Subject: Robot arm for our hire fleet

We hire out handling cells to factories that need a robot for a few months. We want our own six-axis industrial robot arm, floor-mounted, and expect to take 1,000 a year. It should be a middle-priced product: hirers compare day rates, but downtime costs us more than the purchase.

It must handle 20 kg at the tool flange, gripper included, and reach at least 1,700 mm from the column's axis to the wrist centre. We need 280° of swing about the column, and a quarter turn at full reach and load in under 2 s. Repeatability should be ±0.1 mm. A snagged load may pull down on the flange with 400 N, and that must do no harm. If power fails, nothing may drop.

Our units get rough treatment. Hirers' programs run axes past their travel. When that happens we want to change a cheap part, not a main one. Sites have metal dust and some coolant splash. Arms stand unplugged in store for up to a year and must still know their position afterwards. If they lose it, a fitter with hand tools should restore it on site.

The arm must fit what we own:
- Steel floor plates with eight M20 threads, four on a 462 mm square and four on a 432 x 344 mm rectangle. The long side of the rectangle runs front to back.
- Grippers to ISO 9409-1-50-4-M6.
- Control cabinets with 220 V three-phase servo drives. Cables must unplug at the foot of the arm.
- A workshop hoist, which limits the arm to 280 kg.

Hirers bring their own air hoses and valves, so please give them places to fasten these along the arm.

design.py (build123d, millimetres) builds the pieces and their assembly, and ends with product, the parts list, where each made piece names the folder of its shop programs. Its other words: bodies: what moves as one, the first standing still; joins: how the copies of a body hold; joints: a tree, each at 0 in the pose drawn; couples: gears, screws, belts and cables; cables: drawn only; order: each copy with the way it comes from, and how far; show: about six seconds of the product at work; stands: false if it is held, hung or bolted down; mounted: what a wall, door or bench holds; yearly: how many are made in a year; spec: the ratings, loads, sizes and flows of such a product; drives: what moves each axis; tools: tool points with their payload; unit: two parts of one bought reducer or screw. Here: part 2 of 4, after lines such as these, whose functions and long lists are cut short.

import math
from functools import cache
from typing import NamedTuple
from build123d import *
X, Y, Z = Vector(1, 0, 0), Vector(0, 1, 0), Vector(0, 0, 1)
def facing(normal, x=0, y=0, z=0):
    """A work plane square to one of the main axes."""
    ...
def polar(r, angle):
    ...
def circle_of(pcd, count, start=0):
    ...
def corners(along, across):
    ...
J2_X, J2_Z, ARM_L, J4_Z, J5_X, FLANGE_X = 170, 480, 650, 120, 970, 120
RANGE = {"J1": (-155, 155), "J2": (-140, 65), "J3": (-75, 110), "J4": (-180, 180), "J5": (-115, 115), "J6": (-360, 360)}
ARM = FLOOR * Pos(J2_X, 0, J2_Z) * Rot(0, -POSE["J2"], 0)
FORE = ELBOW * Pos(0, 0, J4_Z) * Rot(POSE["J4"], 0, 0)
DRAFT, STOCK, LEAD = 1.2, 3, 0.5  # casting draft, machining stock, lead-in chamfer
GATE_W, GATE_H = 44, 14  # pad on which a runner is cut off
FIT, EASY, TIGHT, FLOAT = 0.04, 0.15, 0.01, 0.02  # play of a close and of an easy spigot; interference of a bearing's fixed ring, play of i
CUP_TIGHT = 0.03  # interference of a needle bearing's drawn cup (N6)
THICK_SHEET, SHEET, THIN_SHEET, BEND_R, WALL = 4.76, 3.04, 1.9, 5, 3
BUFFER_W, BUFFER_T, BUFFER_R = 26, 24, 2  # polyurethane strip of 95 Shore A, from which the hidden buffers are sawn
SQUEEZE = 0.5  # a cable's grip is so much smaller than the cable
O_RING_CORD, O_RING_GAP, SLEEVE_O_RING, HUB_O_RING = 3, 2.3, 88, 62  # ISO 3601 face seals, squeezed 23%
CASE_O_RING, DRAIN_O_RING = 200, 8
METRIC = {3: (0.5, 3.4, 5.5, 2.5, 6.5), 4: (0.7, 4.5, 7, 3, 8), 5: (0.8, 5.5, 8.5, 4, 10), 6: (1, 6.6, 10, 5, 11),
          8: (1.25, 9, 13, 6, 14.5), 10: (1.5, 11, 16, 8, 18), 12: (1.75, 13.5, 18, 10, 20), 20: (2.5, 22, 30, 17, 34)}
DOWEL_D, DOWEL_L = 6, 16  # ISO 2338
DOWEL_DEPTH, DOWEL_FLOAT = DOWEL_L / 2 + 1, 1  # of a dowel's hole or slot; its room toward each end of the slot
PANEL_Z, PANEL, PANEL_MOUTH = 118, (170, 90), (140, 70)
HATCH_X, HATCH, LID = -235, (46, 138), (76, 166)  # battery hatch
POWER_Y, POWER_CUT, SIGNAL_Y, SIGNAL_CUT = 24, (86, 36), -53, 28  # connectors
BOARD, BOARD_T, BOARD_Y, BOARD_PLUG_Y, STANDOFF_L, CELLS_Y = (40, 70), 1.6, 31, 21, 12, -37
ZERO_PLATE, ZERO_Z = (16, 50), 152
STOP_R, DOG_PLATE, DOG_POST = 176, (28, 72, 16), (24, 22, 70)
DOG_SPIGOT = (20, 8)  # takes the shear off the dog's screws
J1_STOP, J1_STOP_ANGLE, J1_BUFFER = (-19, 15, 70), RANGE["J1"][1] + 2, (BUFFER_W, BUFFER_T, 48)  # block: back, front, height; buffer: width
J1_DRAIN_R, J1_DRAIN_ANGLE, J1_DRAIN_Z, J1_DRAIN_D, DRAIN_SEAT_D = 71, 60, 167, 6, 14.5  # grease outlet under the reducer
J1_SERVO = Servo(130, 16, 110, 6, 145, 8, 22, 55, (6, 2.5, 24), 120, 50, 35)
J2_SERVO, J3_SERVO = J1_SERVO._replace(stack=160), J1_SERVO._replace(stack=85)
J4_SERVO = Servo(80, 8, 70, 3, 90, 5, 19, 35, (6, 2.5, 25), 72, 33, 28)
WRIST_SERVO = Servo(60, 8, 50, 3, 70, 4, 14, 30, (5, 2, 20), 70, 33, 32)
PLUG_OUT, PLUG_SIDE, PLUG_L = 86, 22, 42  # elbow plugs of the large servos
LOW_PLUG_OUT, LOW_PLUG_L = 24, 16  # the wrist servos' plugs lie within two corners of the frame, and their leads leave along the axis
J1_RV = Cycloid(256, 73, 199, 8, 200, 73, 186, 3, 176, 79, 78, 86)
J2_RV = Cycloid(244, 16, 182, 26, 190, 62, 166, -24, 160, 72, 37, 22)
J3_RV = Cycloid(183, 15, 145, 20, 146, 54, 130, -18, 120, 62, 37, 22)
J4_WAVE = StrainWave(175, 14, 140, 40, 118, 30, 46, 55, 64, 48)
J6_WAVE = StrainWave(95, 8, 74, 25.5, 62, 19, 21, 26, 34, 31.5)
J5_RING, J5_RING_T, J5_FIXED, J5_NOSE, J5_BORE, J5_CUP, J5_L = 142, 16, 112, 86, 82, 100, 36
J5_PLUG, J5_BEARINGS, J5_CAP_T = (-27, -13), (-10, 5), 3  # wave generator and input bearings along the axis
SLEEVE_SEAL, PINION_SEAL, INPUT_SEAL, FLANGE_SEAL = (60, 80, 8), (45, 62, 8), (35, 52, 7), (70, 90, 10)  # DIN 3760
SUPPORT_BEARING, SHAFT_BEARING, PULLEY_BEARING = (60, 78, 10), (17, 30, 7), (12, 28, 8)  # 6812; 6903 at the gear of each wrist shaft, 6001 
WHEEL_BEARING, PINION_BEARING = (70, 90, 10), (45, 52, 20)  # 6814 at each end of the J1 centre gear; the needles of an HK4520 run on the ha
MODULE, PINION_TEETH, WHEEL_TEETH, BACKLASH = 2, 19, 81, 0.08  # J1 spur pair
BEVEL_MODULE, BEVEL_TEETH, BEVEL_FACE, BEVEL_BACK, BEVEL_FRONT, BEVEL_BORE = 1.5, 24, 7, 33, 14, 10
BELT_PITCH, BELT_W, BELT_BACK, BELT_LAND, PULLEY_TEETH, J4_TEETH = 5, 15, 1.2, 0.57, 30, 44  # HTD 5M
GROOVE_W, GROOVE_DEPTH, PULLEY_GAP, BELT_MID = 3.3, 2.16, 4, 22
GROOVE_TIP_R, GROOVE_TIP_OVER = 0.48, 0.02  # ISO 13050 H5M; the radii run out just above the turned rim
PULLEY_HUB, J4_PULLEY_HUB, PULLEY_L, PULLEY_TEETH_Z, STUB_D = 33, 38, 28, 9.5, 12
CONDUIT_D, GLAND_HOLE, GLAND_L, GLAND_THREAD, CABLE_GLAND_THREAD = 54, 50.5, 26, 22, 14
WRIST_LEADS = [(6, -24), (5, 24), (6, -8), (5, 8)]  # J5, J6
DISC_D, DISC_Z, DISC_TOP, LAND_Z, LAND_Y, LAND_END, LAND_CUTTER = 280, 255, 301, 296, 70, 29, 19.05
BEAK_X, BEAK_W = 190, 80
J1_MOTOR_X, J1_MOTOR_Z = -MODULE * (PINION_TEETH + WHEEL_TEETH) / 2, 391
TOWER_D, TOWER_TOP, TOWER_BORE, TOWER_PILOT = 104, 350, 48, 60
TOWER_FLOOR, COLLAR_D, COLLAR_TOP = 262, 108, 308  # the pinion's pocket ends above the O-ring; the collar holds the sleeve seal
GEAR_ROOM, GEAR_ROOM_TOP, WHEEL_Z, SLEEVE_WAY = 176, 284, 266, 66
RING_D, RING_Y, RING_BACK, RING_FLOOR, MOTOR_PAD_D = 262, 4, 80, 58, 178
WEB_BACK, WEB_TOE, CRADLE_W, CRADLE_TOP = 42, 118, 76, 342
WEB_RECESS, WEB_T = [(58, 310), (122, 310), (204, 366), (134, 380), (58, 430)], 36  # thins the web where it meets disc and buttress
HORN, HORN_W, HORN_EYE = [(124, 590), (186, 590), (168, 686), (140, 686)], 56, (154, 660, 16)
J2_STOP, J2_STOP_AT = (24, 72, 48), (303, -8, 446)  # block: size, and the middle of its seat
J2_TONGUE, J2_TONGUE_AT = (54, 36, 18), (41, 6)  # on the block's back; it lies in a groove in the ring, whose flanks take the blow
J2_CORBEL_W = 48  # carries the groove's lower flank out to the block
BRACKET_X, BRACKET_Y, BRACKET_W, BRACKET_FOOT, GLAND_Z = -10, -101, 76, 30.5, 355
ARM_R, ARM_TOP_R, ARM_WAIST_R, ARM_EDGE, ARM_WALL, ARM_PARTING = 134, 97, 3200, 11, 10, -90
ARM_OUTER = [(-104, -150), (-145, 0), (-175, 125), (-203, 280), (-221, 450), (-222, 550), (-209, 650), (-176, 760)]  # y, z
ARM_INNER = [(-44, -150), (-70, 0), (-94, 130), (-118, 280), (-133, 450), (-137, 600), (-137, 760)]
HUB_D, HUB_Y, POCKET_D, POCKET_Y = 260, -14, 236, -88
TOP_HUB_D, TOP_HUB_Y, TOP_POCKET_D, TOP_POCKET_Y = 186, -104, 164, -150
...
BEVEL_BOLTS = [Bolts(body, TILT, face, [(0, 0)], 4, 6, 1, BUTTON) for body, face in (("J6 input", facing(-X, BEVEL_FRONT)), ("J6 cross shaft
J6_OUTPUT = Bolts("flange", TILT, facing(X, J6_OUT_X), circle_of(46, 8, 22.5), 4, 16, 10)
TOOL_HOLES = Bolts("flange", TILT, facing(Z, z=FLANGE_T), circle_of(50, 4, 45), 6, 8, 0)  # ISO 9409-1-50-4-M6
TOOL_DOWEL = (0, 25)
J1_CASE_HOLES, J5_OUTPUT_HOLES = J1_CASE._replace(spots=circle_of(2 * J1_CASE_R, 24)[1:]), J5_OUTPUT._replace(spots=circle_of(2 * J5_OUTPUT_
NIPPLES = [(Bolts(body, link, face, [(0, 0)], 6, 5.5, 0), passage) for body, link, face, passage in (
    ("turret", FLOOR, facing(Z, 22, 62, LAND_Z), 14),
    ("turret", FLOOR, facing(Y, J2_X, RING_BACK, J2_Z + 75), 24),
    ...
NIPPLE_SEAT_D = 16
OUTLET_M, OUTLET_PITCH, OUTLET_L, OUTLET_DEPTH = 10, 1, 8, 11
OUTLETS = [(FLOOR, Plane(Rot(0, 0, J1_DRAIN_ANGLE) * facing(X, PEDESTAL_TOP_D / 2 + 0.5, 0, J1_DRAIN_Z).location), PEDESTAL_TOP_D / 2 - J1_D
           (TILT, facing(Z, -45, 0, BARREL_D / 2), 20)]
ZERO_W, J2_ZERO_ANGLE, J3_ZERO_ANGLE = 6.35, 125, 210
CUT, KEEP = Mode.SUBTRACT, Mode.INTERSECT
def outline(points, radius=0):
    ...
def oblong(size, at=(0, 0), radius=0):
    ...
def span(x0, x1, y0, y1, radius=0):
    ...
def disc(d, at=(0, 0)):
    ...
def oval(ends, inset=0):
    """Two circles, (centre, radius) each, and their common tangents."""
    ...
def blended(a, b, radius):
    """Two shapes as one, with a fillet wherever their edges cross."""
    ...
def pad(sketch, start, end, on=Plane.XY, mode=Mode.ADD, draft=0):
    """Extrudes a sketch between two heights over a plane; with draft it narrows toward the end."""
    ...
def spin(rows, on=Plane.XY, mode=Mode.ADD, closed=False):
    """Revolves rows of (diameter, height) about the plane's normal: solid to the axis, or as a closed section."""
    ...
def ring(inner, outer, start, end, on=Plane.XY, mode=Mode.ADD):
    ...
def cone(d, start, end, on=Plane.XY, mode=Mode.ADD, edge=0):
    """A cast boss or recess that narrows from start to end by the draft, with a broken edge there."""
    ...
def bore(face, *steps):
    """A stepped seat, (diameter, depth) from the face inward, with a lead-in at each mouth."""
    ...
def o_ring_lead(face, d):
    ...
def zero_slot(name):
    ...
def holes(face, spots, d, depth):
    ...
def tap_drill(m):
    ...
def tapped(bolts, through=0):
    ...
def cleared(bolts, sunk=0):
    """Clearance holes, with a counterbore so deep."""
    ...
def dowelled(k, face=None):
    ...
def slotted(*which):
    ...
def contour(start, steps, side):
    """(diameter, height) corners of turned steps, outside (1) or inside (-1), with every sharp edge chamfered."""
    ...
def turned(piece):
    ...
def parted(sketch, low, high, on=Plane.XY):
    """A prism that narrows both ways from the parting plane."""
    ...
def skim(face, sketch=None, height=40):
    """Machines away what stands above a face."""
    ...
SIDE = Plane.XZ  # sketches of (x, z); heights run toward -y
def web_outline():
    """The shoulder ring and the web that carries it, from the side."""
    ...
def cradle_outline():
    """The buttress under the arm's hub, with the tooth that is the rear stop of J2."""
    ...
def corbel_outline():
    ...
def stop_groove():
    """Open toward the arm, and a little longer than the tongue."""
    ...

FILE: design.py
@cache
def turret_skin():
    under = DISC_Z - STOCK - 2
    with BuildPart() as skin:
        beak = outline([(100, -BEAK_W), (BEAK_X - 2, -BEAK_W / 2), (BEAK_X, 0), (BEAK_X - 2, BEAK_W / 2), (100, BEAK_W)], 8)
        pad(blended(disc(DISC_D), beak, 40), under - 5, DISC_TOP + 5)
        add(parted(span(-250, 250, under, DISC_TOP), -150, 150, SIDE), mode=KEEP)
        add(pad(disc(TOWER_D, (J1_MOTOR_X, 0)), under - 5, TOWER_TOP + 10, mode=Mode.PRIVATE) & parted(span(-250, 0, under + 0.5, TOWER_TOP + STOCK + 1), -60, 60, SIDE))
        add(pad(disc(COLLAR_D), LAND_Z - 10, COLLAR_TOP + 5, mode=Mode.PRIVATE) & parted(span(-70, 70, LAND_Z - 5, COLLAR_TOP), -60, 60, SIDE))
        pad(web_outline(), 0, 2 - RING_BACK, SIDE, draft=DRAFT)
        pad(outline(WEB_RECESS, 8), 2 - RING_BACK, -WEB_T, SIDE, CUT, 3)
        cone(MOTOR_PAD_D, -4, STOCK, J2_MOTOR.face)
        pad(outline(HORN, 9), 0, -HORN_W, SIDE, draft=DRAFT)
        pad(corbel_outline(), 0, -J2_CORBEL_W, SIDE, draft=DRAFT)
        pad(cradle_outline(), 0, CRADLE_W, SIDE, draft=DRAFT)
    return skin.part


def ring_room():
    with BuildPart() as room:
        cone(J2_RV.spigot - 2 * STOCK, RING_Y, RING_Y - RING_FLOOR, J2_AT, edge=6)
    return room.part


@cache
def turret_room():
    """The gear room under the disc, with the ways for sleeve and pinion."""
    with BuildPart() as room:
        spin([(GEAR_ROOM - 2 * STOCK, DISC_Z - 15), (GEAR_ROOM - 2 * STOCK, GEAR_ROOM_TOP - STOCK), (SLEEVE_WAY - 2 * STOCK, GEAR_ROOM_TOP - STOCK), (SLEEVE_WAY - 2 * STOCK, DISC_TOP + 30)])
        pad(disc(TOWER_BORE - 4, (J1_MOTOR_X, 0)), TOWER_FLOOR + STOCK, TOWER_TOP + 35)
    return room.part


GEAR_ROOM_H = GEAR_ROOM_TOP - DISC_Z
SLEEVE_SEAL_H = GEAR_ROOM_H + WHEEL_BEARING[2] + 1 + SLEEVE_SEAL[2]
TURRET_SEAT = [(CASE_O_RING + 2 * O_RING_CORD + 1, O_RING_GAP), (J1_RV.spigot, J1_RV.spigot_l + 1), (GEAR_ROOM, GEAR_ROOM_H),
               (WHEEL_BEARING[1] + FLOAT, GEAR_ROOM_H + WHEEL_BEARING[2] + 0.3), (SLEEVE_SEAL[1], SLEEVE_SEAL_H), (SLEEVE_WAY, COLLAR_TOP - DISC_Z + 1)]
TOWER_SEAT = [(TOWER_PILOT, PILOT_DEPTH), (PINION_BEARING[1] - CUP_TIGHT, TOWER_TOP - PINION_BEARING_Z), (TOWER_BORE, TOWER_TOP - TOWER_FLOOR)]
MOTOR_SEAT, DOG_SEAT = [(J2_SERVO.pilot, 7), (INPUT_SEAL[1], 15.5), (40, 26)], (DOG_SPIGOT[0], DOG_SPIGOT[1] + 1)
LANDS = [(1, RING_BACK, DISC_D / 2), (1, COLLAR_D / 2 + 2, LAND_END), (-1, CRADLE_W + 2, DISC_D / 2), (-1, LAND_Y, LAND_END)]  # under the screw heads, brackets and nipple: side, from y, to x
RING_FACE_D = RING_D + 10


def make_turret():
    with BuildPart() as turret:
        add(turret_skin())
        add([turret_room(), ring_room()], mode=CUT)
        skim(J1_AT)
        skim(ADAPTER_BOLTS.face, disc(TOWER_D + 10))
        skim(J2_AT, disc(RING_FACE_D))
        skim(J2_MOTOR.face, disc(MOTOR_PAD_D + 10), 10)
        for side, inner, end in LANDS:
            pad(oval([((x, LAND_Z + LAND_CUTTER / 2), LAND_CUTTER / 2) for x in (-DISC_D / 2, end)]), -side * inner, -side * DISC_D, SIDE, CUT)
        skim(J2_STOP_BOLTS.face, stop_groove())
        bore(J1_AT, *TURRET_SEAT)
        bore(ADAPTER_BOLTS.face, *TOWER_SEAT)
        bore(DOG_BOLTS.face, DOG_SEAT)
        bore(J2_AT, (J2_RV.spigot, J2_RV.spigot_l + 2))
        o_ring_lead(J2_AT, J2_RV.spigot)
        zero_slot("turret")
        bore(J2_MOTOR.face, *MOTOR_SEAT)
        holes(SIDE, [HORN_EYE[:2]], HORN_EYE[2], HORN_W)
        cleared(J1_CASE)
        for bolts in (DOG_BOLTS, ADAPTER_BOLTS, J2_CASE, J2_MOTOR, J2_STOP_BOLTS, *BRACKET_BOLTS):
            tapped(bolts)
        greased(0, 1)
        slotted(1)
    return turret.part


def knock_outs(bolts, depth):
    """Every third tap hole runs through, outside the O-ring: to hold the casting on the mill, and for a drift."""
    holes(bolts.face, bolts.spots[::3], tap_drill(bolts.m), depth)


def greased(*which):
    for nipple, passage in (NIPPLES[k] for k in which):
        holes(nipple.face, nipple.spots, nipple.m, nipple.depth)
        holes(nipple.face, nipple.spots, tap_drill(nipple.m), passage)


def outlet(k):
    _, mouth, passage = OUTLETS[k]
    holes(mouth.offset(1), [(0, 0)], OUTLET_M, OUTLET_DEPTH + 1)
    holes(mouth, [(0, 0)], OUTLET_M - OUTLET_PITCH, passage)


def arm_outline(inset=0):
    """Both hubs and the waisted flanks between them, from the side."""
    a, b = ARM_R + ARM_WAIST_R, ARM_TOP_R + ARM_WAIST_R
    z = (a * a - b * b + ARM_L ** 2) / (2 * ARM_L)
    centre, top = Vector(math.sqrt(a * a - z * z), z), Vector(0, ARM_L)
    low, high = centre.normalized() * (ARM_R - inset), top + (centre - top).normalized() * (ARM_TOP_R - inset)
    waist = centre - X * (ARM_WAIST_R + inset)
    back = [Vector(-p.X, p.Y) for p in (high, waist, low)]
    arcs = [(low, waist, high), (high, top + Y * (ARM_TOP_R - inset), back[0]), back, (back[2], Y * (inset - ARM_R), low)]
    return Face(Wire([Edge.make_three_point_arc(*arc) for arc in arcs]))


def arm_bow(outside=0, inside=0):
    """The arm from the front: it bows outward, round the elbow housing."""
    outer, inner = [Vector(y + outside, z) for y, z in ARM_OUTER], [Vector(y - inside, z) for y, z in ARM_INNER]
    return Face(Wire([Edge.make_spline(inner), Edge.make_line(inner[-1], outer[-1]), Edge.make_spline(outer[::-1]), Edge.make_line(outer[0], inner[0])]))


LOW_HUB, TOP_HUB, ARM_GATE = facing(Y), facing(Y, z=ARM_L), -ARM_R - 1
HUB_FACE_D, J3_STOP_ROOTS = HUB_D + 8, {-1: 142, 1: 1 - TOP_POCKET_Y}


def shoulder_hub():
    """The hub with its stop lug, which reaches past the rim to take more of the J2 stop's pad."""
    root = HUB_D / 2 - 12
    lug = outline([(root, ARM_LUG_FRONT), (ARM_LUG_R - 4, ARM_LUG_FRONT), polar(ARM_LUG_R, ARM_LUG_SPREAD), polar(root, ARM_LUG_SPREAD)], 3)
    with BuildPart() as hub:
        cone(HUB_D + 4, ARM_PARTING, ARM_LUG_Y, LOW_HUB)
        pad(Rot(0, 0, ARM_LUG_ANGLE) * lug, -ARM_PARTING, -ARM_LUG_Y, SIDE, draft=DRAFT)
        fillet(hub.edges(Select.NEW).sort_by(lambda edge: edge.bounding_box().size.Y)[-2:], LUG_FILLET)
        cone(HUB_FACE_D + 3, ARM_LUG_Y + 1, HUB_Y + STOCK, LOW_HUB, CUT)
    return hub.part


def elbow_stop(side):
    """The arm's lower (-1) or upper (1) stop for the elbow's lug, from the side: the middle of its buffer's seat, with x pointing away from J3."""
    return Pos(0, ARM_L) * Rot(0, 0, RANGE["J3"][side > 0] + side) * Pos(J3_BUFFER_R, J3_LUG_AT[1] + side * (J3_LUG[1] / 2 + BUFFER_T))


def arm_spur(grow=0):
    return elbow_stop(1) * outline([(-42, -22 - grow), (grow - 22, -grow), (17 + grow, -grow), (4 + grow, 22 + grow), (-36, 46 + grow), (-124 - grow, 26 + grow)], 4)


@cache
def arm_skin():
    with BuildPart() as skin:
        pad(arm_outline(-2), 30, 250, SIDE, draft=DRAFT)
        pad(arm_bow(), -200, 200, Plane.YZ, KEEP)
        broad = skin.faces().sort_by(SortBy.AREA)[-2:]
        fillet([e for f in broad for e in f.edges()], ARM_EDGE)
        split(bisect_by=SIDE.offset(-ARM_PARTING))
        add(shoulder_hub())
        cone(HUB_D + 4, ARM_PARTING, ARM_PARTING - HUB_ROOT, LOW_HUB)
        pad(span(-GATE_W / 2, GATE_W / 2, ARM_GATE - STOCK, 9 - ARM_R), -ARM_PARTING, -ARM_PARTING - GATE_H, SIDE, draft=DRAFT)
        cone(TOP_HUB_D + 2, -150, TOP_HUB_Y + STOCK, TOP_HUB)
        pad(arm_spur(), J3_STOP_ROOTS[1], -J3_STOP_Y, SIDE, draft=DRAFT)
        pad(elbow_stop(-1) * span(-52, 19, -28, 0, 4), J3_STOP_ROOTS[-1], -J3_STOP_Y, SIDE, draft=DRAFT)
        for y, z in CLEATS:
            w, h = CLEAT[0] / 2, CLEAT[1] / 2
            half = [(w, -h), (w, h), (w - 16, h), (6, h - 12), (-6, h - 12), (16 - w, h)]
            pad(outline([(s * u, z + s * v) for s in (1, -1) for u, v in half], 4), -y - 22, -y, SIDE, draft=3)
        cone(HUB_D - 18, HUB_Y + STOCK, J2_OUT_Y + 5, LOW_HUB, CUT, edge=6)
        pad(Rot(0, 0, ARM_LUG_ANGLE + 20) * span(J2_RV.body / 2 + 5, HUB_D, -HUB_D, HUB_D) & disc(HUB_D - 8), -J2_OUT_Y, 27, SIDE, draft=DRAFT)  # backs the lug
        cone(J3_RV.body + 10, TOP_HUB_Y + STOCK, J3_OUT_Y + 5, TOP_HUB, CUT, edge=2)
        for hub, y in ((LOW_HUB, J2_OUT_Y), (TOP_HUB, J3_OUT_Y)):
            cone(HUB_CENTRE_D + 8, y + 6, y - 5, hub, CUT, edge=3)
    return skin.part


@cache
def arm_room():
    """Both screw pockets and the cable way between them."""
    with BuildPart() as room:
        pad(arm_outline(ARM_WALL + 9), 60, 260, SIDE)
        pad(arm_bow(ARM_WALL, ARM_WALL), -200, 200, Plane.YZ, KEEP)
        pad(outline([(-60, 60), (60, 60), (130, 200), (100, 490), (45, ARM_L - 60), (-45, ARM_L - 60), (-100, 490), (-130, 200)]), 60, 260, SIDE, KEEP)
        for y, z in SADDLES:
            pad(oblong((SADDLE_SPAN + 24, SADDLE_W + 6), (0, z)), -y, 260, SIDE, CUT)
        cone(POCKET_D + 4, -215, POCKET_Y - STOCK, LOW_HUB, edge=6)
        cone(TOP_POCKET_D + 3, -262, TOP_POCKET_Y - STOCK, TOP_HUB, edge=5)
        for z, floor, inner, outer, angles in POCKET_RIBS:
            rib = outline([(inner, floor), (outer, floor), (outer, floor - 26), (inner, floor - 5)])
            for angle in angles:
                pad(rib, -4, 4, facing(Z, z=z).rotated((0, -angle, 0)), CUT)
    return room.part


DRAINS, DRAIN_D = [polar(100, a) for a in (210, 330)], 6  # let spray run out of the shoulder hub
DRAIN_FACE, DRAIN_L = J2_CARRIER.seat.offset(STOCK), J2_CARRIER.grip + STOCK + 5
HUB_GROOVE = (HUB_O_RING + 2 * O_RING_CORD, 5 + O_RING_GAP)
ARM_SEATS = [(J2_CARRIER, J2_RV, HUB_Y, HUB_FACE_D, 150), (J3_CARRIER, J3_RV, TOP_HUB_Y, TOP_HUB_D + 10, 112)]


def make_lower_arm():
    with BuildPart() as arm:
        add(arm_skin())
        add(arm_room(), mode=CUT)
        skim(facing(-Z, z=ARM_GATE))
        for bolts, unit, rim, rim_d, spot_d in ARM_SEATS:
            skim(facing(Y, 0, rim, bolts.face.origin.Z), disc(rim_d), 5)
            bore(facing(Y, *bolts.face.offset(-5).origin), (unit.out_d, 5), HUB_GROOVE)
            ring(HUB_CENTRE_D, spot_d, 0, STOCK + 1, bolts.seat, CUT)
            cleared(bolts)
        for bolts in SADDLE_BOLTS:
            cleared(bolts, sunk=12)
        for bolts in (*cleat_holes(), ARM_EARTH_BOLT):
            tapped(bolts)
        holes(DRAIN_FACE, DRAINS, DRAIN_D, DRAIN_L)
        zero_slot("shoulder hub")
        zero_slot("elbow hub")
        greased(2, 3)
        slotted(2, 3)
    return arm.part


def cleat_holes():
    return [Bolts("arm", ARM, facing(-Y, 0, y, z), corners(CLEAT[0] - 19, CLEAT[1] - 20), 5, 7, 0) for y, z in CLEATS]


def elbow_outline(inset=0, front=None, back=None):
    """The elbow housing from the side: a box round J4, and a chin that runs down round J3."""
    r, top, back, front = ELBOW_R - inset, ELBOW_TOP - inset, back or ELBOW_BACK - 6 + inset, front or ELBOW_FRONT + 6 - inset
    chin = Vector(ELBOW_FRONT, ELBOW_CHIN)
    normal = chin.normalized().rotate(Axis.Z, -math.degrees(math.acos(ELBOW_R / chin.length)))
    nape = Vector(polar(1, 128))
    points = [normal * r, Vector(front, (r - normal.X * front) / normal.Y), Vector(front, top), Vector(back, top), Vector(back, (r - nape.X * back) / nape.Y), nape * r]
    face = Face(Wire([*(Edge.make_line(a, b) for a, b in zip(points, points[1:])), Edge.make_three_point_arc(nape * r, (-r, 0), normal * r)]))
    return face.fillet_2d(28 - inset, [face.vertices().sort_by_distance(p)[0] for p in points[1:-1]])


@cache
def elbow_tub():
    """The room for both motors, open to the left side."""
    floor = ELBOW_SIDE + ELBOW_WALL
    with BuildPart() as tub:
        pad(elbow_outline(ELBOW_WALL, ELBOW_FRONT - ELBOW_FRONT_WALL, ELBOW_BACK + ELBOW_BACK_WALL), -ELBOW_RIM - STOCK, -floor, SIDE, draft=DRAFT)
        fillet(tub.faces().sort_by(Axis.Y)[0].edges(), 6)
        for x, z in COVER_SCREWS:
            cone(25, floor - 1, ELBOW_RIM + STOCK + 1, facing(Y, x, 0, z), CUT)
        cone(2 * ELBOW_R - 12, floor - 1, J3_SEAT + 25, LOW_HUB, CUT, edge=3)
        pad(disc(172) & oblong((149, 149)), -J3_SEAT, -J3_MOTOR_Y - STOCK, SIDE, CUT, DRAFT)
        pad(span(11 - ELBOW_R, -70, -8, 8), -J3_SEAT, -NIPPLES[5][0].face.origin.Y - 11, SIDE, CUT, DRAFT)  # rib over the grease passage
        x, _, z = LEDGE_BOLTS.face.origin
        pad(span(x - 12, ELBOW_FRONT + 20, z - 26, ELBOW_TOP + 20, 6), 1 - floor, -LEDGE_Y - STOCK, SIDE, CUT, DRAFT)
    return tub.part


def elbow_brow():
    with BuildPart() as brow:
        pad(span(ELBOW_FRONT - 26, ELBOW_FRONT + 5, ELBOW_TOP - 34, BROW_TOP, 6), -ELBOW_RIM - STOCK, -ELBOW_SIDE - 6, SIDE, draft=DRAFT)
        skim(Plane((0, BROW_Y, BROW_TOP), x_dir=X, z_dir=(0, -3, 2)))
    return brow.part


@cache
def elbow_skin():
    with BuildPart() as skin:
        pad(elbow_outline(), -ELBOW_RIM - STOCK, -ELBOW_SIDE, SIDE, draft=DRAFT)
        fillet(skin.faces().sort_by(Axis.Y)[0].edges(), 9)
        swell = spin([(350, ELBOW_SIDE + 5), (350, ELBOW_SIDE + 1), (300, ELBOW_SIDE - 7), (250, ELBOW_BOSS + 1), (210, ELBOW_BOSS)], LOW_HUB, Mode.PRIVATE)
        add(swell & pad(elbow_outline(7), -ELBOW_SIDE - 6, 2 - ELBOW_BOSS, SIDE, Mode.PRIVATE, 8))
        cone(GLAND_SEAT_D - 2, ELBOW_SIDE + 4, ELBOW_GLAND_Y - STOCK, facing(Y, ELBOW_GLAND[0], 0, ELBOW_GLAND[1]))
        pad(oblong(J3_LUG, J3_LUG_AT, 3), -ELBOW_SIDE, -J3_LUG_Y, SIDE, draft=DRAFT)
        fillet(skin.edges(Select.NEW), LUG_FILLET)
        pad(oblong(J4_PAD, (J4_PAD_X, J4_Z), 4), -ELBOW_SIDE - 3, -J4_PAD_Y, SIDE, draft=3)
        add(elbow_brow())
        for x, y in SPARE_BOLTS.spots[:2]:  # the bosses for a valve block run on to the parting as ribs
            pad(oblong((VALVE_PAD_W, 22), (SPARE_BOLTS.face.origin.X + x, VALVE_PAD_TOP - 11), 5), -ELBOW_RIM - STOCK, y + 9, SIDE, draft=DRAFT)
        cone(J3_RV.flange + 2 - 2 * STOCK, ELBOW_BOSS, J3_SEAT - STOCK, LOW_HUB, CUT, edge=2)
        cone(J3_RV.spigot - 2 * STOCK, J3_SEAT - STOCK - 1, J3_SEAT + J3_RV.spigot_l + 4, LOW_HUB, CUT, edge=1)
    return skin.part


J3_SEATS = [(J3_RV.flange + 2, J3_SEAT - ELBOW_BOSS), (J3_RV.spigot, J3_SEAT - ELBOW_BOSS + J3_RV.spigot_l + 2)]
J3_MOTOR_PAD = oblong((J3_SERVO.frame + 4, J3_SERVO.frame + 4), radius=12)
LEDGE = span(-40, 8, -44, 34, 7)  # leaves the J4 bracket the whole travel of its slots
WINDOW_R, GLAND_SEAT_D = 10, 74
GLAND_AT = facing(-Y, ELBOW_GLAND[0], ELBOW_GLAND_Y, ELBOW_GLAND[1])

def make_elbow_housing():
    with BuildPart() as elbow:
        add(elbow_skin())
        add(elbow_tub(), mode=CUT)
        skim(ELBOW_COVER_BOLTS.face)
        skim(J4_AT)
        ring(BAND_D, 2 * BAND_D, -J4_COLLAR, 1, J4_AT, CUT)
        skim(NIPPLES[5][0].face, disc(NIPPLE_SEAT_D), 5)
        holes(SPARE_BOLTS.face.offset(5), SPARE_BOLTS.spots, METRIC[6][4], 5)
        skim(BACK_BOLTS.face, span(-120, 120, -60, BACK_COVER[1] / 2 + 1))
        skim(LEDGE_BOLTS.face, LEDGE)
        skim(GLAND_AT, disc(GLAND_SEAT_D), 8)
        bore(facing(-Y, y=ELBOW_BOSS), *J3_SEATS)
        o_ring_lead(J3_AT, J3_RV.spigot)
        skim(J3_MOTOR.face, J3_MOTOR_PAD, STOCK)
        bore(J3_MOTOR.face, *MOTOR_SEAT)
        bore(J4_AT, (J4_WAVE.body, J4_WAVE.depth + 6))
        holes(GLAND_AT, [(0, 0)], GLAND_HOLE, GLAND_THREAD)
        pad(oblong(WINDOW, radius=WINDOW_R), 0, -WINDOW_DEPTH, BACK_BOLTS.face, CUT)
        for bolts in (J3_CASE, J3_MOTOR, J4_CASE, LEDGE_BOLTS, BACK_BOLTS, ELBOW_COVER_BOLTS, SPARE_BOLTS, J4_PAD_HOLES):
            tapped(bolts)
        zero_slot("elbow boss")
        zero_slot("elbow pad")
        greased(5)
        knock_outs(J3_CASE, J3_MOTOR_Y + STOCK - J3_SEAT)
    return elbow.part


ALONG = facing(X)  # heights run along the forearm


@cache
def tube_skin():
    with BuildPart() as skin:
        spin(TUBE_ROWS, ALONG)
        fillet([e for e in skin.edges().filter_by(GeomType.CIRCLE) if TUBE_X < e.arc_center.X < FORK_X], 12)
        add(parted(span(TUBE_X - STOCK - 2, FORK_X + STOCK + 1, -120, 120), -110, 110), mode=KEEP)
        cone(EYE_D + 2, 50, EYE_TOP, facing(Z, EYE_X), edge=3)
    return skin.part


SCALLOP_R = 3.5
TUBE_ENDS = [(facing(-X, TUBE_X), (ROOT_PILOT, 6)), (facing(X, FORK_X), (FORK_PILOT, 6))]
EYE_HOLE = Bolts("forearm", FORE, facing(Z, EYE_X, 0, EYE_TOP), [(0, 0)], 6, 9, 0)  # for a tool's hose clip


def make_forearm_tube():
    with BuildPart() as tube:
        add(tube_skin())
        spin(TUBE_BORE, ALONG, CUT)
        for face, pilot in TUBE_ENDS:
            skim(face)
            bore(face, pilot)
        for angle in TUBE_SCREW_ANGLES:
            for start, end, floor, width in SCALLOPS:
                pad(span(start, end, -width / 2, width / 2, SCALLOP_R), floor, BAND_D, Plane.XY.rotated((angle, 0, 0)), CUT)
        cleared(ROOT_BOLTS)
        cleared(FORK_BOLTS)
        tapped(EYE_HOLE)
        slotted(4, 5)
    return tube.part


def crotch(inset=0):
    """The motor room between the cheeks, from the side."""
    (back, small), (front, large) = CHEEK
    return oval([CHEEK[0], ((CROTCH_X, 0), small + (large - small) * (CROTCH_X - back[0]) / (front[0] - back[0]))], inset)


CHEEK_BOSS = [(J5_FIXED - 4, CHEEK_IN - 5), (J5_FIXED + 16, CHEEK_IN + 5)]  # diameter, y: a 45 degree flank, so that facing leaves a blunt edge


@cache
def fork_skin():
    wide = CHEEK_OUT + STOCK + 1
    with BuildPart() as skin:
        for side in (1, -1):
            cheek = pad(oval(CHEEK), -wide - 5, wide + 5, SIDE, Mode.PRIVATE)
            boss = spin(CHEEK_BOSS, facing(Y * side, J5_X), Mode.PRIVATE)
            for body, inner in ((cheek, CHEEK_IN + 2), (boss, CHEEK_IN - STOCK - 0.5)):
                add(body & parted(span(600, 1200, side * inner, side * (wide + 8)), -80, 80))
        pad(crotch(1), -TRAY_Y, TRAY_Y, SIDE)
        spin(NECK_ROWS, ALONG)
        add(parted(span(FORK_X - 5 - STOCK - 1, 1200, -wide, wide), -80, 80), mode=KEEP)
    return skin.part


@cache
def fork_room():
    """Neck, motor room and both belt trays as they are cored."""
    with BuildPart() as room:
        pad(crotch(8), 16 - TRAY_Y, TRAY_Y - 16, SIDE)
        fillet(room.edges().filter_by(Plane.XZ), 5)
        spin(NECK_BORE, ALONG)
        pad(motor_window(STOCK), -CHEEK_OUT, CHEEK_OUT, SIDE)
        for side in (1, -1):
            pad(oval(CHEEK, TRAY_WALL + 2), side * (TRAY_Y + STOCK), side * (CHEEK_OUT + 40), SIDE)
    return room.part


def motor_window(inset=0):
    return oblong([v - 2 * inset for v in MOTOR_WINDOW], ((J5_MOTOR_X + J6_MOTOR_X) / 2, 0), 10)


CHEEK_FACE_D = J5_FIXED + 8
SUPPORT_SEAT = [(SUPPORT_BEARING[1] + FLOAT, CHEEK_T)]  # G7, right through: the reducer alone locates J5, and this bearing floats


def make_wrist_fork():
    with BuildPart() as fork:
        add(fork_skin())
        add(fork_room(), mode=CUT)
        skim(FORK_BOLTS.face.offset(5))
        spin([(140, 0), (FORK_PILOT - EASY, 0), (FORK_PILOT - EASY, 5 - LEAD), (FORK_PILOT - EASY - 2 * LEAD, 5), (140, 5)], FORK_BOLTS.face, CUT, closed=True)
        for side in (1, -1):
            skim(facing(Y * side, J5_X, side * CHEEK_OUT))
            pad(oval(CHEEK, TRAY_WALL), side * TRAY_Y, side * CHEEK_OUT, SIDE, CUT)
        pad(disc(CHEEK_FACE_D, (J5_X, 0)), -CHEEK_IN, CHEEK_IN, SIDE, CUT)
        pad(motor_window(), -TRAY_Y, TRAY_Y, SIDE, CUT)
        bore(J5_AT.offset(CHEEK_T), (J5_NOSE, CHEEK_T))
        bore(facing(-Y, J5_X, -TRAY_Y), *SUPPORT_SEAT)
        cleared(J5_CASE)
        for bolts in (FORK_BOLTS, *PLATE_BOLTS, SOCKET_BOLTS, *WRIST_COVER_BOLTS):
            tapped(bolts)
        zero_slot("fork")
        dowelled(5)
    return fork.part


@cache
def tilt_skin():
    with BuildPart() as skin:
        spin([(BARREL_D, BARREL_BACK - 10), (BARREL_D, NOSE_X - 26), (NOSE_D, NOSE_X - 12), (NOSE_D, NOSE_X + 2), (NOSE_PILOT + 6, NOSE_X + 6), (NOSE_PILOT + 6, J6_SEAT + 10)], ALONG)
        back = TILT_DISC_Y - TILT_DISC_T
        spin([(68, TRUNNION_Y - 10), (68, -62), (88, -44), (88, 0), (98, 20), (98, 34), (TILT_NECK_D, 43), (TILT_NECK_D, back - 8),
              (TILT_DISC_D, back - 1), (TILT_DISC_D, TILT_DISC_Y + 10)], LOW_HUB)
        add(parted(span(BARREL_BACK - STOCK - 1, J6_SEAT + STOCK + 1, TRUNNION_Y - STOCK - 1, TILT_DISC_Y + STOCK + 1), -80, 80), mode=KEEP)
    return skin.part


TILT_FLAT_Z = TILT_NECK_D / 2 - 1  # clears the heads of the J5 output screws
TILT_SEATS = [(J6_AT, (J6_WAVE.body, J6_WAVE.depth + 1.5)), (facing(Y, y=TILT_DISC_Y), (J5_CUP, J5_L - J5_RING_T + 1)), (TRUNNION_BOLTS.face, (TRUNNION_D, 52))]


def make_tilt_housing():
    with BuildPart() as tilt:
        add(tilt_skin())
        pad(disc(BARREL_BORE), -120, 120, ALONG, CUT)
        for face in (J6_AT, CAP_BOLTS.face, TRUNNION_BOLTS.face, facing(Y, y=TILT_DISC_Y)):
            skim(face)
        spin([(170, NOSE_X), (NOSE_PILOT - EASY, NOSE_X), (NOSE_PILOT - EASY, J6_SEAT - LEAD), (NOSE_PILOT - EASY - 2 * LEAD, J6_SEAT), (170, J6_SEAT)], ALONG, CUT, closed=True)
        for face, seat in TILT_SEATS:
            bore(face, seat)
        for side in (1, -1):
            pad(span(-50, 50, 36, TILT_DISC_Y - TILT_DISC_T), side * TILT_FLAT_Z, side * 80, mode=CUT)
        skim(NIPPLES[4][0].face, disc(NIPPLE_SEAT_D), 15)
        cleared(J5_OUTPUT)
        for bolts in (J6_CASE, NOSE_BOLTS, CAP_BOLTS, TRUNNION_BOLTS):
            tapped(bolts)
        zero_slot("tilt")
        greased(4)
        outlet(1)
    return tilt.part


# ================================================================ moulded covers
def wrist_crown(wall=0):
    """The cover's dome, or with wall the room under it. The origin lies on the J5 axis."""
    ends = [((c[0] - J5_X, 0), r) for c, r in CHEEK]
    rows = [(inset + wall * shift, max(h - wall * drop, 0)) for (inset, h), (shift, drop) in zip(COVER_ROWS, ((1.1, 0), (0.9, 0.65), (0.7, 0.75), (0.65, 0.8), (0.25, 1)))]
    return Solid.make_loft([Pos(0, 0, h) * oval(ends, inset).outer_wire() for inset, h in rows], ruled=True)


COVER_GATE = CHEEK[1][1] - 0.2  # a flat for the gate


def make_wrist_cover():
    with BuildPart() as cover:
        pad(Pos(-J5_X, 0) * oval(CHEEK), 0, WALL, draft=1)
        skim(facing(X, COVER_GATE))
        add(wrist_crown())
        add(wrist_crown(WALL), mode=CUT)
        holes(facing(Z, -J5_X, 0, WALL), WRIST_COVER_BOLTS[0].spots, METRIC[4][1], WALL)
    return cover.part


def elbow_dome(wall=0):
    """One lobe over the J3 motor and one over its plugs."""
    with BuildPart() as dome:
        pad(blended(*(disc(2 * (r - wall), centre) for centre, r in DOME), 8 + wall), 0, wall - DOME_H, draft=5)
        fillet(dome.faces().sort_by(Axis.Z)[0].edges(), 14 - wall)
    return dome.part


def dome_root(part):
    """The edges where a dome stands on its plate."""
    return part.faces().filter_by(Plane.XY).sort_by(Axis.Z)[-2].inner_wires().edges()


def elbow_dome_room():
    """The hollow of the dome. Its mouth is rounded, so that the wall stays even where it turns into the plate."""
    with BuildPart() as room:
        add(elbow_dome(WALL))
        plate = pad(disc(4 * ELBOW_R), 0, WALL)
        fillet(dome_root(room), DOME_ROOT_R + WALL)
        add(plate, mode=CUT)
    return room.part


def make_elbow_cover():
    with BuildPart() as cover:
        pad(elbow_outline(COVER_INSET, ELBOW_FRONT - J4_COLLAR - COVER_INSET, ELBOW_BACK + COVER_INSET), 0, -WALL, draft=1)
        pad(disc(16, COVER_SCREWS[1]), 0, -WALL, draft=1)  # this screw goes into a rib, clear of the J4 motor
        add(elbow_dome())
        fillet(dome_root(cover), DOME_ROOT_R)
        add(elbow_dome_room(), mode=CUT)
        holes(Plane.XY, COVER_SCREWS, COVER_HOLE, WALL)
    return cover.part


# ================================================================ gears and pulleys
def tooth_angle(module, teeth, r, backlash):
    """Half the angle of an involute tooth at radius r; pressure angle 20 degrees."""
    pitch, pressure = module * teeth / 2, math.radians(20)
    roll = math.acos(min(pitch * math.cos(pressure) / r, 1))
    return math.degrees((math.pi * module / 2 - backlash) / (2 * pitch) + math.tan(pressure) - pressure - math.tan(roll) + roll)


def tooth_gaps(teeth):
    pitch = MODULE * teeth / 2
    radii = [pitch + MODULE * k for k in (-1.25, -0.8, -0.4, 0, 0.5, 1.1)]
    flanks = [[polar(r, 360 * k / teeth + side * tooth_angle(MODULE, teeth, r, BACKLASH)) for r in radii[::-side]] for k in range(teeth) for side in (-1, 1)]
    lands = [Edge.make_line(a[-1], b[0]) for a, b in zip(flanks, flanks[1:] + flanks[:1])]
    teeth = Wire([e for flank, land in zip(flanks, lands) for e in (Edge.make_spline([Vector(p) for p in flank]), land)])
    return Face(Wire.make_circle(pitch + 2 * MODULE), [teeth])


def pitch_r(teeth):
    return teeth * BELT_PITCH / (2 * math.pi)


def grooves(teeth, phase=0):
    """HTD 5M grooves."""
    root = pitch_r(teeth) - BELT_LAND - GROOVE_DEPTH
    with BuildSketch() as sketch:
        with PolarLocations(root + GROOVE_W, teeth, phase):
            SlotOverall(2 * GROOVE_W, GROOVE_W)
    return sketch.sketch


def groove_centres(teeth):
    """The centres of a groove's bottom, on +x, and of the two tip radii that run out of it."""
    rim = pitch_r(teeth) - BELT_LAND
    bottom, tip, between = rim - GROOVE_DEPTH + GROOVE_W / 2, rim + GROOVE_TIP_OVER - GROOVE_TIP_R, GROOVE_W / 2 + GROOVE_TIP_R
    angle = math.degrees(math.acos((bottom ** 2 + tip ** 2 - between ** 2) / (2 * bottom * tip)))
    return X * bottom, [Vector(polar(tip, side * angle)) for side in (-1, 1)]


def rounded_grooves(teeth, phase):
    """HTD 5M grooves with their tips rounded, clear of the roots of the belt's teeth."""
    bottom, tips = groove_centres(teeth)
    flanks = [tip + (bottom - tip).normalized() * GROOVE_TIP_R for tip in tips]
    lands = [tip + tip.normalized() * GROOVE_TIP_R for tip in tips]
    with BuildSketch() as sketch:
        with BuildLine():
            RadiusArc(flanks[0], lands[0], GROOVE_TIP_R)
            Polyline(lands[0], lands[0] + X, lands[1] + X, lands[1])
            RadiusArc(lands[1], flanks[1], GROOVE_TIP_R)
            ThreePointArc(flanks[1], bottom - X * GROOVE_W / 2, flanks[0])
        groove = make_face(mode=Mode.PRIVATE)
        with PolarLocations(0, teeth, phase):
            add(groove)
    return sketch.sketch


J4_BELT_SLANT = math.degrees(math.asin((pitch_r(J4_TEETH) - pitch_r(PULLEY_TEETH)) / J4_CENTRES))
J4_PHASE = J4_ANGLE + 270 + J4_BELT_SLANT + math.degrees((polar(J4_CENTRES, J4_BELT_SLANT)[0] - BELT_PITCH / 2) / pitch_r(J4_TEETH))


def make_j1_wheel():
    with BuildPart() as wheel:
        turned(WHEEL)
        pad(tooth_gaps(WHEEL_TEETH), 0, WHEEL_FACE, mode=CUT)
        cleared(WHEEL_BOLTS.on(Plane.XY))
    return wheel.part


PINION_LEAD = [(42.5, PINION_NECK), (46, PINION_NECK + 5)]  # leads the journal through the lips of its seal and bearing


def make_j1_pinion():
    width, reach, length = PINION_KEYWAY
    top = PINION.outside[-1][1]
    with BuildPart() as pinion:
        turned(PINION)
        spin([*PINION_LEAD, (PINION_LEAD[1][0], PINION_NECK)], mode=CUT, closed=True)
        cleared(PINION_BOLT.on(facing(-Z, z=PINION_SEAT)))
        pad(tooth_gaps(PINION_TEETH), 0, PINION_FACE, mode=CUT)
        pad(disc(PINION_RELIEF[0]), top - length - PINION_RELIEF[1], top - length, mode=CUT)
        pad(span(0, reach, -width / 2, width / 2), top - length, top, mode=CUT)
    return pinion.part


def make_j4_pulley():
    with BuildPart() as pulley:
        turned(J4_PULLEY)
        pad(rounded_grooves(J4_TEETH, J4_PHASE), 0, J4_PULLEY_FACE, mode=CUT)
        cleared(J4_PULLEY_BOLTS.on(Plane.XY))
    return pulley.part


# ================================================================ turned pieces
def key_outline(key, at):
    with BuildSketch() as sketch:
        with Locations((0, at)):
            SlotOverall(key[2], key[0], rotation=90)
    return sketch.sketch


def key_seat(key, at, shaft):
    pad(key_outline(key, at), shaft / 2 - key[1], shaft / 2, Plane.YZ, CUT)


def make_cable_sleeve():
    with BuildPart() as sleeve:
        turned(SLEEVE)
    return sleeve.part


CABLE_TUBE_SCREWS = CABLE_TUBE_BOLTS.on(facing(Z, z=HUB_WEB))


def make_j4_hub():
    with BuildPart() as hub:
        turned(J4_HUB)
        cleared(J4_OUTPUT.on(Plane.XY))
        tapped(ROOT_BOLTS.on(facing(Z, z=HUB_L)))
        tapped(CABLE_TUBE_SCREWS)
        dowelled(4, facing(Z, z=HUB_L))
        zero_slot("J4 hub")
    return hub.part


def make_cable_tube():
    with BuildPart() as tube:
        turned(CABLE_TUBE)
        cleared(CABLE_TUBE_SCREWS)
    return tube.part


def make_trunnion():
    with BuildPart() as trunnion:
        turned(TRUNNION)
        cleared(TRUNNION_BOLTS.on(facing(Z, z=-TRUNNION_Y)))
    return trunnion.part


def make_support_spacer():
    with BuildPart() as spacer:
        turned(SUPPORT_SPACER)
    return spacer.part


SHAFT_END = BEVEL_BOLTS[0].on(facing(-Z, z=BEVEL_FRONT))
J5_STUB_END, CROSS_STUB_END = [bolts.on(facing(Z, z=PULLEY_END - z)) for bolts, z in zip(PULLEY_BOLTS, (CHEEK_IN, 0))]


def make_cross_shaft():
    with BuildPart() as shaft:
        turned(CROSS_SHAFT)
        key_seat(HUB_KEY, BEVEL_KEY_Z, BEVEL_BORE)
        key_seat(PULLEY_KEY, PULLEY_KEY_Z, STUB_D)
        tapped(CROSS_STUB_END)
        tapped(SHAFT_END)
    return shaft.part


def make_j5_shaft():
    with BuildPart() as shaft:
        turned(J5_SHAFT)
        key_seat(HUB_KEY, PLUG_KEY_Z, BEVEL_BORE)
        key_seat(PULLEY_KEY, PULLEY_KEY_Z - CHEEK_IN, STUB_D)
        tapped(J5_STUB_END)
        tapped(PLUG_BOLT.on(facing(-Z, z=J5_PLUG[0])))
    return shaft.part


def make_j5_bearing_cap():
    with BuildPart() as cap:
        turned(J5_CAP)
        cleared(J5_CASE.on(Plane.XY))
    return cap.part


def make_bevel_shaft():
    with BuildPart() as shaft:
        turned(BEVEL_SHAFT)
        key_seat(HUB_KEY, BEVEL_KEY_Z, BEVEL_BORE)
        cleared(BEVEL_SHAFT_BOLTS.on(facing(-Z, z=J6_IN_X)))
        tapped(SHAFT_END)
    return shaft.part


def make_nose():
    with BuildPart() as nose:
        turned(NOSE)
        cleared(NOSE_BOLTS.on(Plane.XY), sunk=NOSE_L - NOSE_BOLTS.grip)
        zero_slot("nose")
    return nose.part


def make_tool_flange():
    with BuildPart() as flange:
        turned(TOOL_FLANGE)
        cleared(J6_OUTPUT.on(Plane.XY), sunk=FLANGE_T - J6_OUTPUT.grip)
        tapped(TOOL_HOLES)
        holes(TOOL_HOLES.face, [TOOL_DOWEL], DOWEL_D, DOWEL_DEPTH)
        zero_slot("flange")
    return flange.part


# ================================================================ milled pieces
ADAPTER_H, ADAPTER_FLANGE = J1_MOTOR_Z - TOWER_TOP, 20
ADAPTER_SPIGOT, ADAPTER_SPIGOT_L = TOWER_PILOT - FLOAT, PILOT_DEPTH - 0.2  # H7/g6: it lines the motor up with the pinion's bearing, and keeps that in its seat
ADAPTER_SEAT = [(J1_SERVO.pilot, 7), (PINION_SEAL[1], 17), (TOWER_BORE, ADAPTER_H + ADAPTER_SPIGOT_L)]


def make_motor_adapter():
    with BuildPart() as adapter:
        spin(contour(-ADAPTER_SPIGOT_L, [(ADAPTER_SPIGOT, 0), (TOWER_D, ADAPTER_H)], 1))
        pad(oblong((J1_SERVO.frame, J1_SERVO.frame), radius=12), ADAPTER_H - ADAPTER_FLANGE, ADAPTER_H)
        bore(facing(Z, z=ADAPTER_H), *ADAPTER_SEAT)
        cleared(ADAPTER_BOLTS.on(Plane.XY), sunk=10)
        tapped(J1_MOTOR.on(facing(Z, z=ADAPTER_H)), through=ADAPTER_FLANGE)
    return adapter.part


def make_stop_dog():
    with BuildPart() as dog:
        pad(oblong(DOG_PLATE, radius=3), 0, DOG_PLATE[2])
        pad(oblong(DOG_POST, radius=3), 0, DOG_POST[2])
        cleared(DOG_BOLTS.on(Plane.XY), sunk=DOG_PLATE[2] - DOG_BOLTS.grip)
        spin(contour(-DOG_SPIGOT[1], [(DOG_SPIGOT[0] - EASY, 1)], 1))
        zero_slot("dog")
    return dog.part


def j1_stop_outline():
    """Its flanks are set so that the dog lands flat on either buffer."""
    slant, offset = math.radians(180 - J1_STOP_ANGLE), DOG_POST[1] / 2 + J1_BUFFER[1]
    flank = [(x, (STOP_R - x) * math.tan(slant) - offset / math.cos(slant)) for x in J1_STOP[:2]]
    return outline([*flank, *((x, -y) for x, y in flank[::-1])], 1)


def make_j1_stop():
    with BuildPart() as stop:
        pad(j1_stop_outline(), 0, J1_STOP[2])
        cleared(J1_STOP_BOLTS.on(Plane.XY), sunk=J1_STOP[2] - J1_STOP_BOLTS.grip)
    return stop.part


J2_STOP_SCREWS, J2_STOP_SUNK = J2_STOP_BOLTS.on(facing(Z, *J2_TONGUE_AT, -J2_TONGUE[2])), J2_STOP[0] + J2_TONGUE[2] - J2_STOP_BOLTS.grip
J2_STOP_SLOPE = Plane((J2_STOP[1] / 2, 0, J2_STOP[0]), x_dir=Y, z_dir=X + Z)  # the block runs out over its tongue


def j2_tongue():
    return oblong((J2_TONGUE[0], J2_TONGUE[1] - EASY), J2_TONGUE_AT, 4)


def j2_stop_outline():
    _, length, high = J2_STOP
    return span(-length / 2, J2_TONGUE_AT[0] + J2_TONGUE[0] / 2, -high / 2, (high - EASY) / 2, 4)


def make_j2_stop():
    with BuildPart() as stop:
        pad(j2_stop_outline(), 0, J2_STOP[0])
        pad(j2_tongue(), 0, -J2_TONGUE[2])
        skim(J2_STOP_SLOPE)
        cleared(J2_STOP_SCREWS, sunk=J2_STOP_SUNK)
    return stop.part


# ================================================================ sheet pieces
def slots(bolts, travel, rotation=0):
    d = METRIC[bolts.m][1]
    with BuildSketch() as sketch:
        with Locations(*bolts.spots):
            SlotOverall(d + travel, d, rotation=rotation)
    return sketch.sketch


def make_connector_panel():
    with BuildPart() as panel:
        pad(oblong(PANEL, radius=5), 0, THICK_SHEET)
        pad(oblong(POWER_CUT, (POWER_Y, 0), 3), 0, THICK_SHEET, mode=CUT)
        pad(disc(SIGNAL_CUT, (SIGNAL_Y, 0)), 0, THICK_SHEET, mode=CUT)
        cleared(PANEL_BOLTS.on(Plane.XY))
        tapped(POWER_BOLTS.on(facing(Z, POWER_Y, 0, THICK_SHEET)), through=THICK_SHEET)
        tapped(SIGNAL_BOLTS.on(facing(Z, SIGNAL_Y, 0, THICK_SHEET)), through=THICK_SHEET)
    return panel.part

def make_battery_lid():
    with BuildPart() as lid:
        pad(oblong(LID, radius=6), 0, THIN_SHEET)
        for bolts in (LID_BOLTS, STANDOFF_BOLTS, CELL_BOLTS):
            cleared(bolts.on(facing(Z, y=bolts.face.origin.Y)))
    return lid.part


def make_zero_plate():
    w, h, slot = ZERO_PLATE[0] / 2, ZERO_PLATE[1] / 2, ZERO_W / 2
    with BuildPart() as plate:
        pad(outline([(-w, -h), (w, -h), (w, h), (slot, h), (slot, h - 6), (-slot, h - 6), (-slot, h), (-w, h)], 1), 0, THIN_SHEET)
        cleared(ZERO_BOLTS.on(Plane.XY))
    return plate.part


def make_back_cover():
    with BuildPart() as cover:
        pad(oblong(BACK_COVER, radius=8), 0, SHEET)
        cleared(BACK_BOLTS.on(Plane.XY))
    return cover.part


def make_tilt_cap():
    with BuildPart() as cap:
        pad(disc(BARREL_D - 2), 0, SHEET)
        cleared(CAP_BOLTS.on(Plane.XY))
    return cap.part


def make_motor_plate():
    with BuildPart() as plate:
        pad(disc(MOTOR_PLATE[1] + 2), 0, THICK_SHEET)
        pad(oblong(MOTOR_PLATE), 0, THICK_SHEET, mode=KEEP)
        pad(disc(WRIST_SERVO.pilot + 0.3), 0, THICK_SHEET, mode=CUT)
        pad(slots(PLATE_BOLTS[0], 3), 0, THICK_SHEET, mode=CUT)
        tapped(J5_MOTOR.on(facing(Z, z=THICK_SHEET)), through=THICK_SHEET)
    return plate.part


def angle_section(foot, upright, width, t=THICK_SHEET):
    """Sheet bent square: the foot runs toward -x, the upright toward +z."""
    section = outline([(-foot, 0), (0, 0), (0, upright), (-t, upright), (-t, t), (-foot, t)])
    for corner, radius in (((-t, t, 0), BEND_R), ((0, 0, 0), BEND_R + t)):
        section = section.fillet_2d(radius, [section.vertices().sort_by_distance(corner)[0]])
    pad(section, -width / 2, width / 2, SIDE)


GLAND_UP, J4_MOTOR_IN = GLAND_Z - LAND_Z, J4_MOTOR_Y - LEDGE_Y - THICK_SHEET


def make_conduit_bracket():
    r = BRACKET_W / 2
    with BuildPart() as bracket:
        angle_section(BRACKET_FOOT, GLAND_UP, BRACKET_W)
        pad(disc(2 * r, (0, GLAND_UP)), -THICK_SHEET, 0, Plane.YZ)
        pad(disc(GLAND_HOLE, (0, GLAND_UP)), -THICK_SHEET, 0, Plane.YZ, CUT)
        cleared(BRACKET_BOLTS[0].on(Plane((BRACKET_Y - BRACKET_BOLTS[0].face.origin.Y, 0, 0), x_dir=Y)))
    return bracket.part


def make_j4_bracket():
    reach, half = LEDGE_BOLTS.face.origin - J4_MOTOR_AT.origin, J4_SERVO.frame / 2
    with BuildPart() as bracket:
        angle_section(-J4_MOTOR_IN, reach.X + 7, J4_BRACKET_W)
        pad(span(J4_MOTOR_IN - half - 2, J4_MOTOR_IN + half, -half - 2, half + 2, 6), 0, THICK_SHEET)
        pad(disc(J4_SERVO.pilot + 0.3, (J4_MOTOR_IN, 0)), 0, THICK_SHEET, mode=CUT)
        tapped(J4_MOTOR.on(facing(Z, J4_MOTOR_IN, 0, THICK_SHEET)), through=THICK_SHEET)
        pad(Pos(reach.Z, reach.X) * Rot(0, 0, 90) * slots(LEDGE_BOLTS, 6, 90), -THICK_SHEET, 0, Plane.YZ, CUT)
        fillet(bracket.edges().filter_by(Axis.X).group_by(Axis.Z)[-1], 8)
    return bracket.part


SOCKETS_IN, GRIP_DOWN = -GRIP[0] - SHEET, SOCKETS_AT.origin.Y - GRIP_Y
GRIP_HOLES = GRIP_BOLTS.on(facing(-X, -SHEET, 0, GRIP_DOWN))


def make_socket_bracket():
    """Its foot bridges the motor window and holds the sockets; its upright reaches in and carries the cable grip."""
    with BuildPart() as bracket:
        angle_section(-SOCKETS_IN, GRIP_DOWN + 7, GRIP[1], SHEET)
        pad(oblong((SOCKET[0] + 10, MOTOR_PLATE[1] - 2), (SOCKETS_IN, 0), 9), 0, SHEET)
        for _, z in WRIST_LEADS:
            pad(oblong([size + EASY for size in SOCKET], (SOCKETS_IN, z), 0.5), 0, SHEET, mode=CUT)
        cleared(SOCKET_BOLTS.on(facing(Z, SOCKETS_IN)))
        tapped(GRIP_HOLES, through=SHEET)
        fillet(bracket.edges().filter_by(Axis.X).group_by(Axis.Z)[-1], 4)
    return bracket.part


def make_buffer(size):
    _, thick, length = size
    with BuildPart() as buffer:
        pad(oblong(size, (0, thick / 2), BUFFER_R), -length / 2, length / 2, SIDE)
    return buffer.part


GRIP_SCREWS = GRIP_BOLTS._replace(face=facing(X, z=GRIP[2] / 2), grip=GRIP[0])


def grip_outline():
    return oblong(GRIP, (GRIP[0] / 2, 0), 1)


def make_cable_grip():
    """One half of the clamp that keeps the twist of J4 off the sockets."""
    with BuildPart() as grip:
        pad(grip_outline(), 0, GRIP[2])
        for d, z in WRIST_LEADS:
            holes(facing(Z, z=GRIP[2]), [(0, z)], d - SQUEEZE, GRIP[2])
        cleared(GRIP_SCREWS)
    return grip.part


def make_battery_board():
    with BuildPart() as board:
        pad(oblong(BOARD), 0, BOARD_T)
        holes(facing(Z, z=BOARD_T), BOARD_BOLTS.spots, 3.2, BOARD_T)
    return board.part


# ================================================================ bought: servo motors (flange on z = 0, shaft toward +z)
def make_stator(s):
    a, notch = s.frame / 2, s.pcd / math.sqrt(8) - METRIC[s.m][2] * 0.7
    with BuildPart() as stator:
        pad(oblong((s.frame, s.frame)), 0, -s.flange_t)
        pad(disc(s.pcd + 2.5 * s.m), 0, -s.flange_t, mode=KEEP)
        side = [(a, 4 - notch), (a, notch - 4), (a - 4, notch), (notch, notch), (notch, a - 4)]
        pad(outline([tuple(Vector(p).rotate(Axis.Z, turn))[:2] for turn in range(0, 360, 90) for p in side]), 0, -s.stack)
        for turn in range(0, 360, 90):
            pad(span(-notch * 0.7, notch * 0.7, 10 - s.stack, -s.flange_t - 10, 3), a - 1, a, Plane.YZ.rotated((0, 0, turn)), CUT)
        spin(contour(-1, [(s.pilot - FIT, s.pilot_h)], 1))
        spin([(s.shaft + 0.2, s.pilot_h), (s.shaft + 0.2, -s.flange_t), (a + 1, -s.flange_t), (a + 1, 8 - s.stack), (s.shaft + 0.2, 8 - s.stack), (s.shaft + 0.2, -s.stack)], mode=CUT)
        holes(Plane.XY, circle_of(s.pcd, 4, 45), METRIC[s.m][1], s.flange_t)
    return stator.part


def make_rotor(s):
    width, height, length = s.key
    with BuildPart() as rotor:
        spin(contour(-s.stack - s.brake - 12, [(s.shaft - 0.02, s.shaft_l)], 1))
        pad(disc(s.frame / 2), -s.flange_t - 0.5, 8.5 - s.stack)  # magnets
        pad(disc(s.frame * 0.6), -s.stack - 1, -s.stack - 6)  # brake disc
        pad(disc(s.frame * 0.4), -s.stack - s.brake - 8, -s.stack - s.brake - 10)  # code disc
        pad(key_outline(s.key, s.pilot_h + 4 + length / 2), 0, s.shaft / 2 + height, Plane.YZ)
        if s.frame == J1_SERVO.frame:
            tapped(PINION_BOLT.on(facing(Z, z=s.shaft_l)))
    return rotor.part


def plug_mouth(s, power, turn=1):
    """Where a cable leaves a motor's power or encoder plug, and which way. A wrist servo's plugs go on facing the shaft, or with turn -1 away from it."""
    z = -s.stack - s.brake / 2 if power else -s.stack - s.brake - s.encoder / 2
    if s == WRIST_SERVO:
        return Vector(LOW_PLUG_OUT, -LOW_PLUG_OUT if power else LOW_PLUG_OUT, z + turn * LOW_PLUG_L / 2), Z * turn
    if s == J4_SERVO:
        return Vector(s.frame / 2 - 1, 0, z), X
    return Vector(PLUG_OUT, -PLUG_SIDE if power else PLUG_SIDE, z + PLUG_L), Z


def motor_plug(s, power):
    mouth, _ = plug_mouth(s, power)
    if s == WRIST_SERVO:
        pad(Rot(0, 0, -45 if power else 45) * span(20, math.hypot(mouth.X, mouth.Y) + 4, -5, 5, 2), mouth.Z - LOW_PLUG_L, mouth.Z)
    elif s == J4_SERVO:
        pad(oblong((16, 14), (0, mouth.Z), 2), 20, mouth.X, Plane.YZ)
    else:
        z = mouth.Z - PLUG_L
        pad(oblong((28, 28), (mouth.Y, z), 3), 44, 66, Plane.YZ)
        pad(disc(20, (mouth.Y, z)), 60, mouth.X, Plane.YZ)
        spin([(18, z - 13), (24, z - 10), (24, z + 22), (27, z + 22), (27, mouth.Z - 4), (20, mouth.Z)], facing(Z, mouth.X, mouth.Y))


def make_brake(s):
    with BuildPart() as brake:
        pad(disc(s.frame - 8), -s.stack, -s.stack - s.brake)
        motor_plug(s, True)
        pad(disc(s.frame * 0.6 + 2), -s.stack, -s.stack - 6.3, mode=CUT)
        pad(disc(s.shaft + 2), -s.stack, -s.stack - s.brake, mode=CUT)
    return brake.part


def make_encoder(s):
    top, d = -s.stack - s.brake, s.frame - 10
    with BuildPart() as encoder:
        spin([(d, top), (d, top - s.encoder + 5), (d - 10, top - s.encoder)])
        motor_plug(s, False)
        pad(disc(s.frame * 0.6), top, top - s.encoder + 8, mode=CUT)
    return encoder.part


# ================================================================ bought: reducers (seat on z = 0, output toward +z, but J5's toward -z; teeth in mesh not drawn)
RACE_W, RACE_H, CARRIER_T, PLANET_T = 24, 13, 26, 8
RV_ROWS = {J1_RV: (J1_CASE, J1_CARRIER, 0), J2_RV: (J2_CASE, J2_CARRIER, 2), J3_RV: (J3_CASE, J3_CARRIER, 3)}
O_RING_Z, CENTRE_GEAR_END = -10, J1_RV.out_z - 10


def crank_circle(u, start=30):
    return circle_of((u.race + u.bore - 8) / 2, 3, start)


def disc_span(u):
    return u.back + RACE_H + 0.5, u.out_z - CARRIER_T - PLANET_T - 1.5


def make_cycloid_case(u):
    with BuildPart() as case:
        turned(Turned(-u.spigot_l, [(u.spigot - FIT, 0), (u.flange, u.flange_t), (u.body, u.body_top)][:2 if u == J1_RV else 3], [(u.race, u.body_top)]))
        if u == J1_RV:
            tapped(J1_CASE_HOLES.on(facing(-Z)))
            dowelled(1, Plane.XY)
        else:
            cleared(RV_ROWS[u][0].on(Plane.XY))
            ring(u.spigot - 1.6 * O_RING_CORD, u.spigot, O_RING_Z - 2, O_RING_Z + 2, mode=CUT)
    return case.part


def make_cycloid_carrier(u):
    hub, front, face = u.race - RACE_W, u.out_z - CARRIER_T, facing(Z, z=u.out_z)
    with BuildPart() as carrier:
        turned(Turned(front, [(hub, u.body_top + 0.5), (u.out_d - FIT, u.out_z)], [(u.bore, u.out_z)]))
        ring(u.bore, hub, u.back, u.back + RACE_H)
        for spot in crank_circle(u, 90):
            pad(disc(20, spot), u.back + 1, front + 1)
        tapped(RV_ROWS[u][1].on(face))
        dowelled(RV_ROWS[u][2], face)
        if u == J1_RV:
            bore(facing(-Z, z=front), (WHEEL_BEARING[1], CENTRE_GEAR_END - front))
            holes(face, [polar(J1_DRAIN_R, -J1_DRAIN_ANGLE)], J1_DRAIN_D, CARRIER_T)
    return carrier.part


def make_main_bearing(u):
    with BuildPart() as bearing:
        turned(Turned(0, [(u.race - 0.1, RACE_H)], [(u.race - RACE_W, RACE_H)]))
    return bearing.part
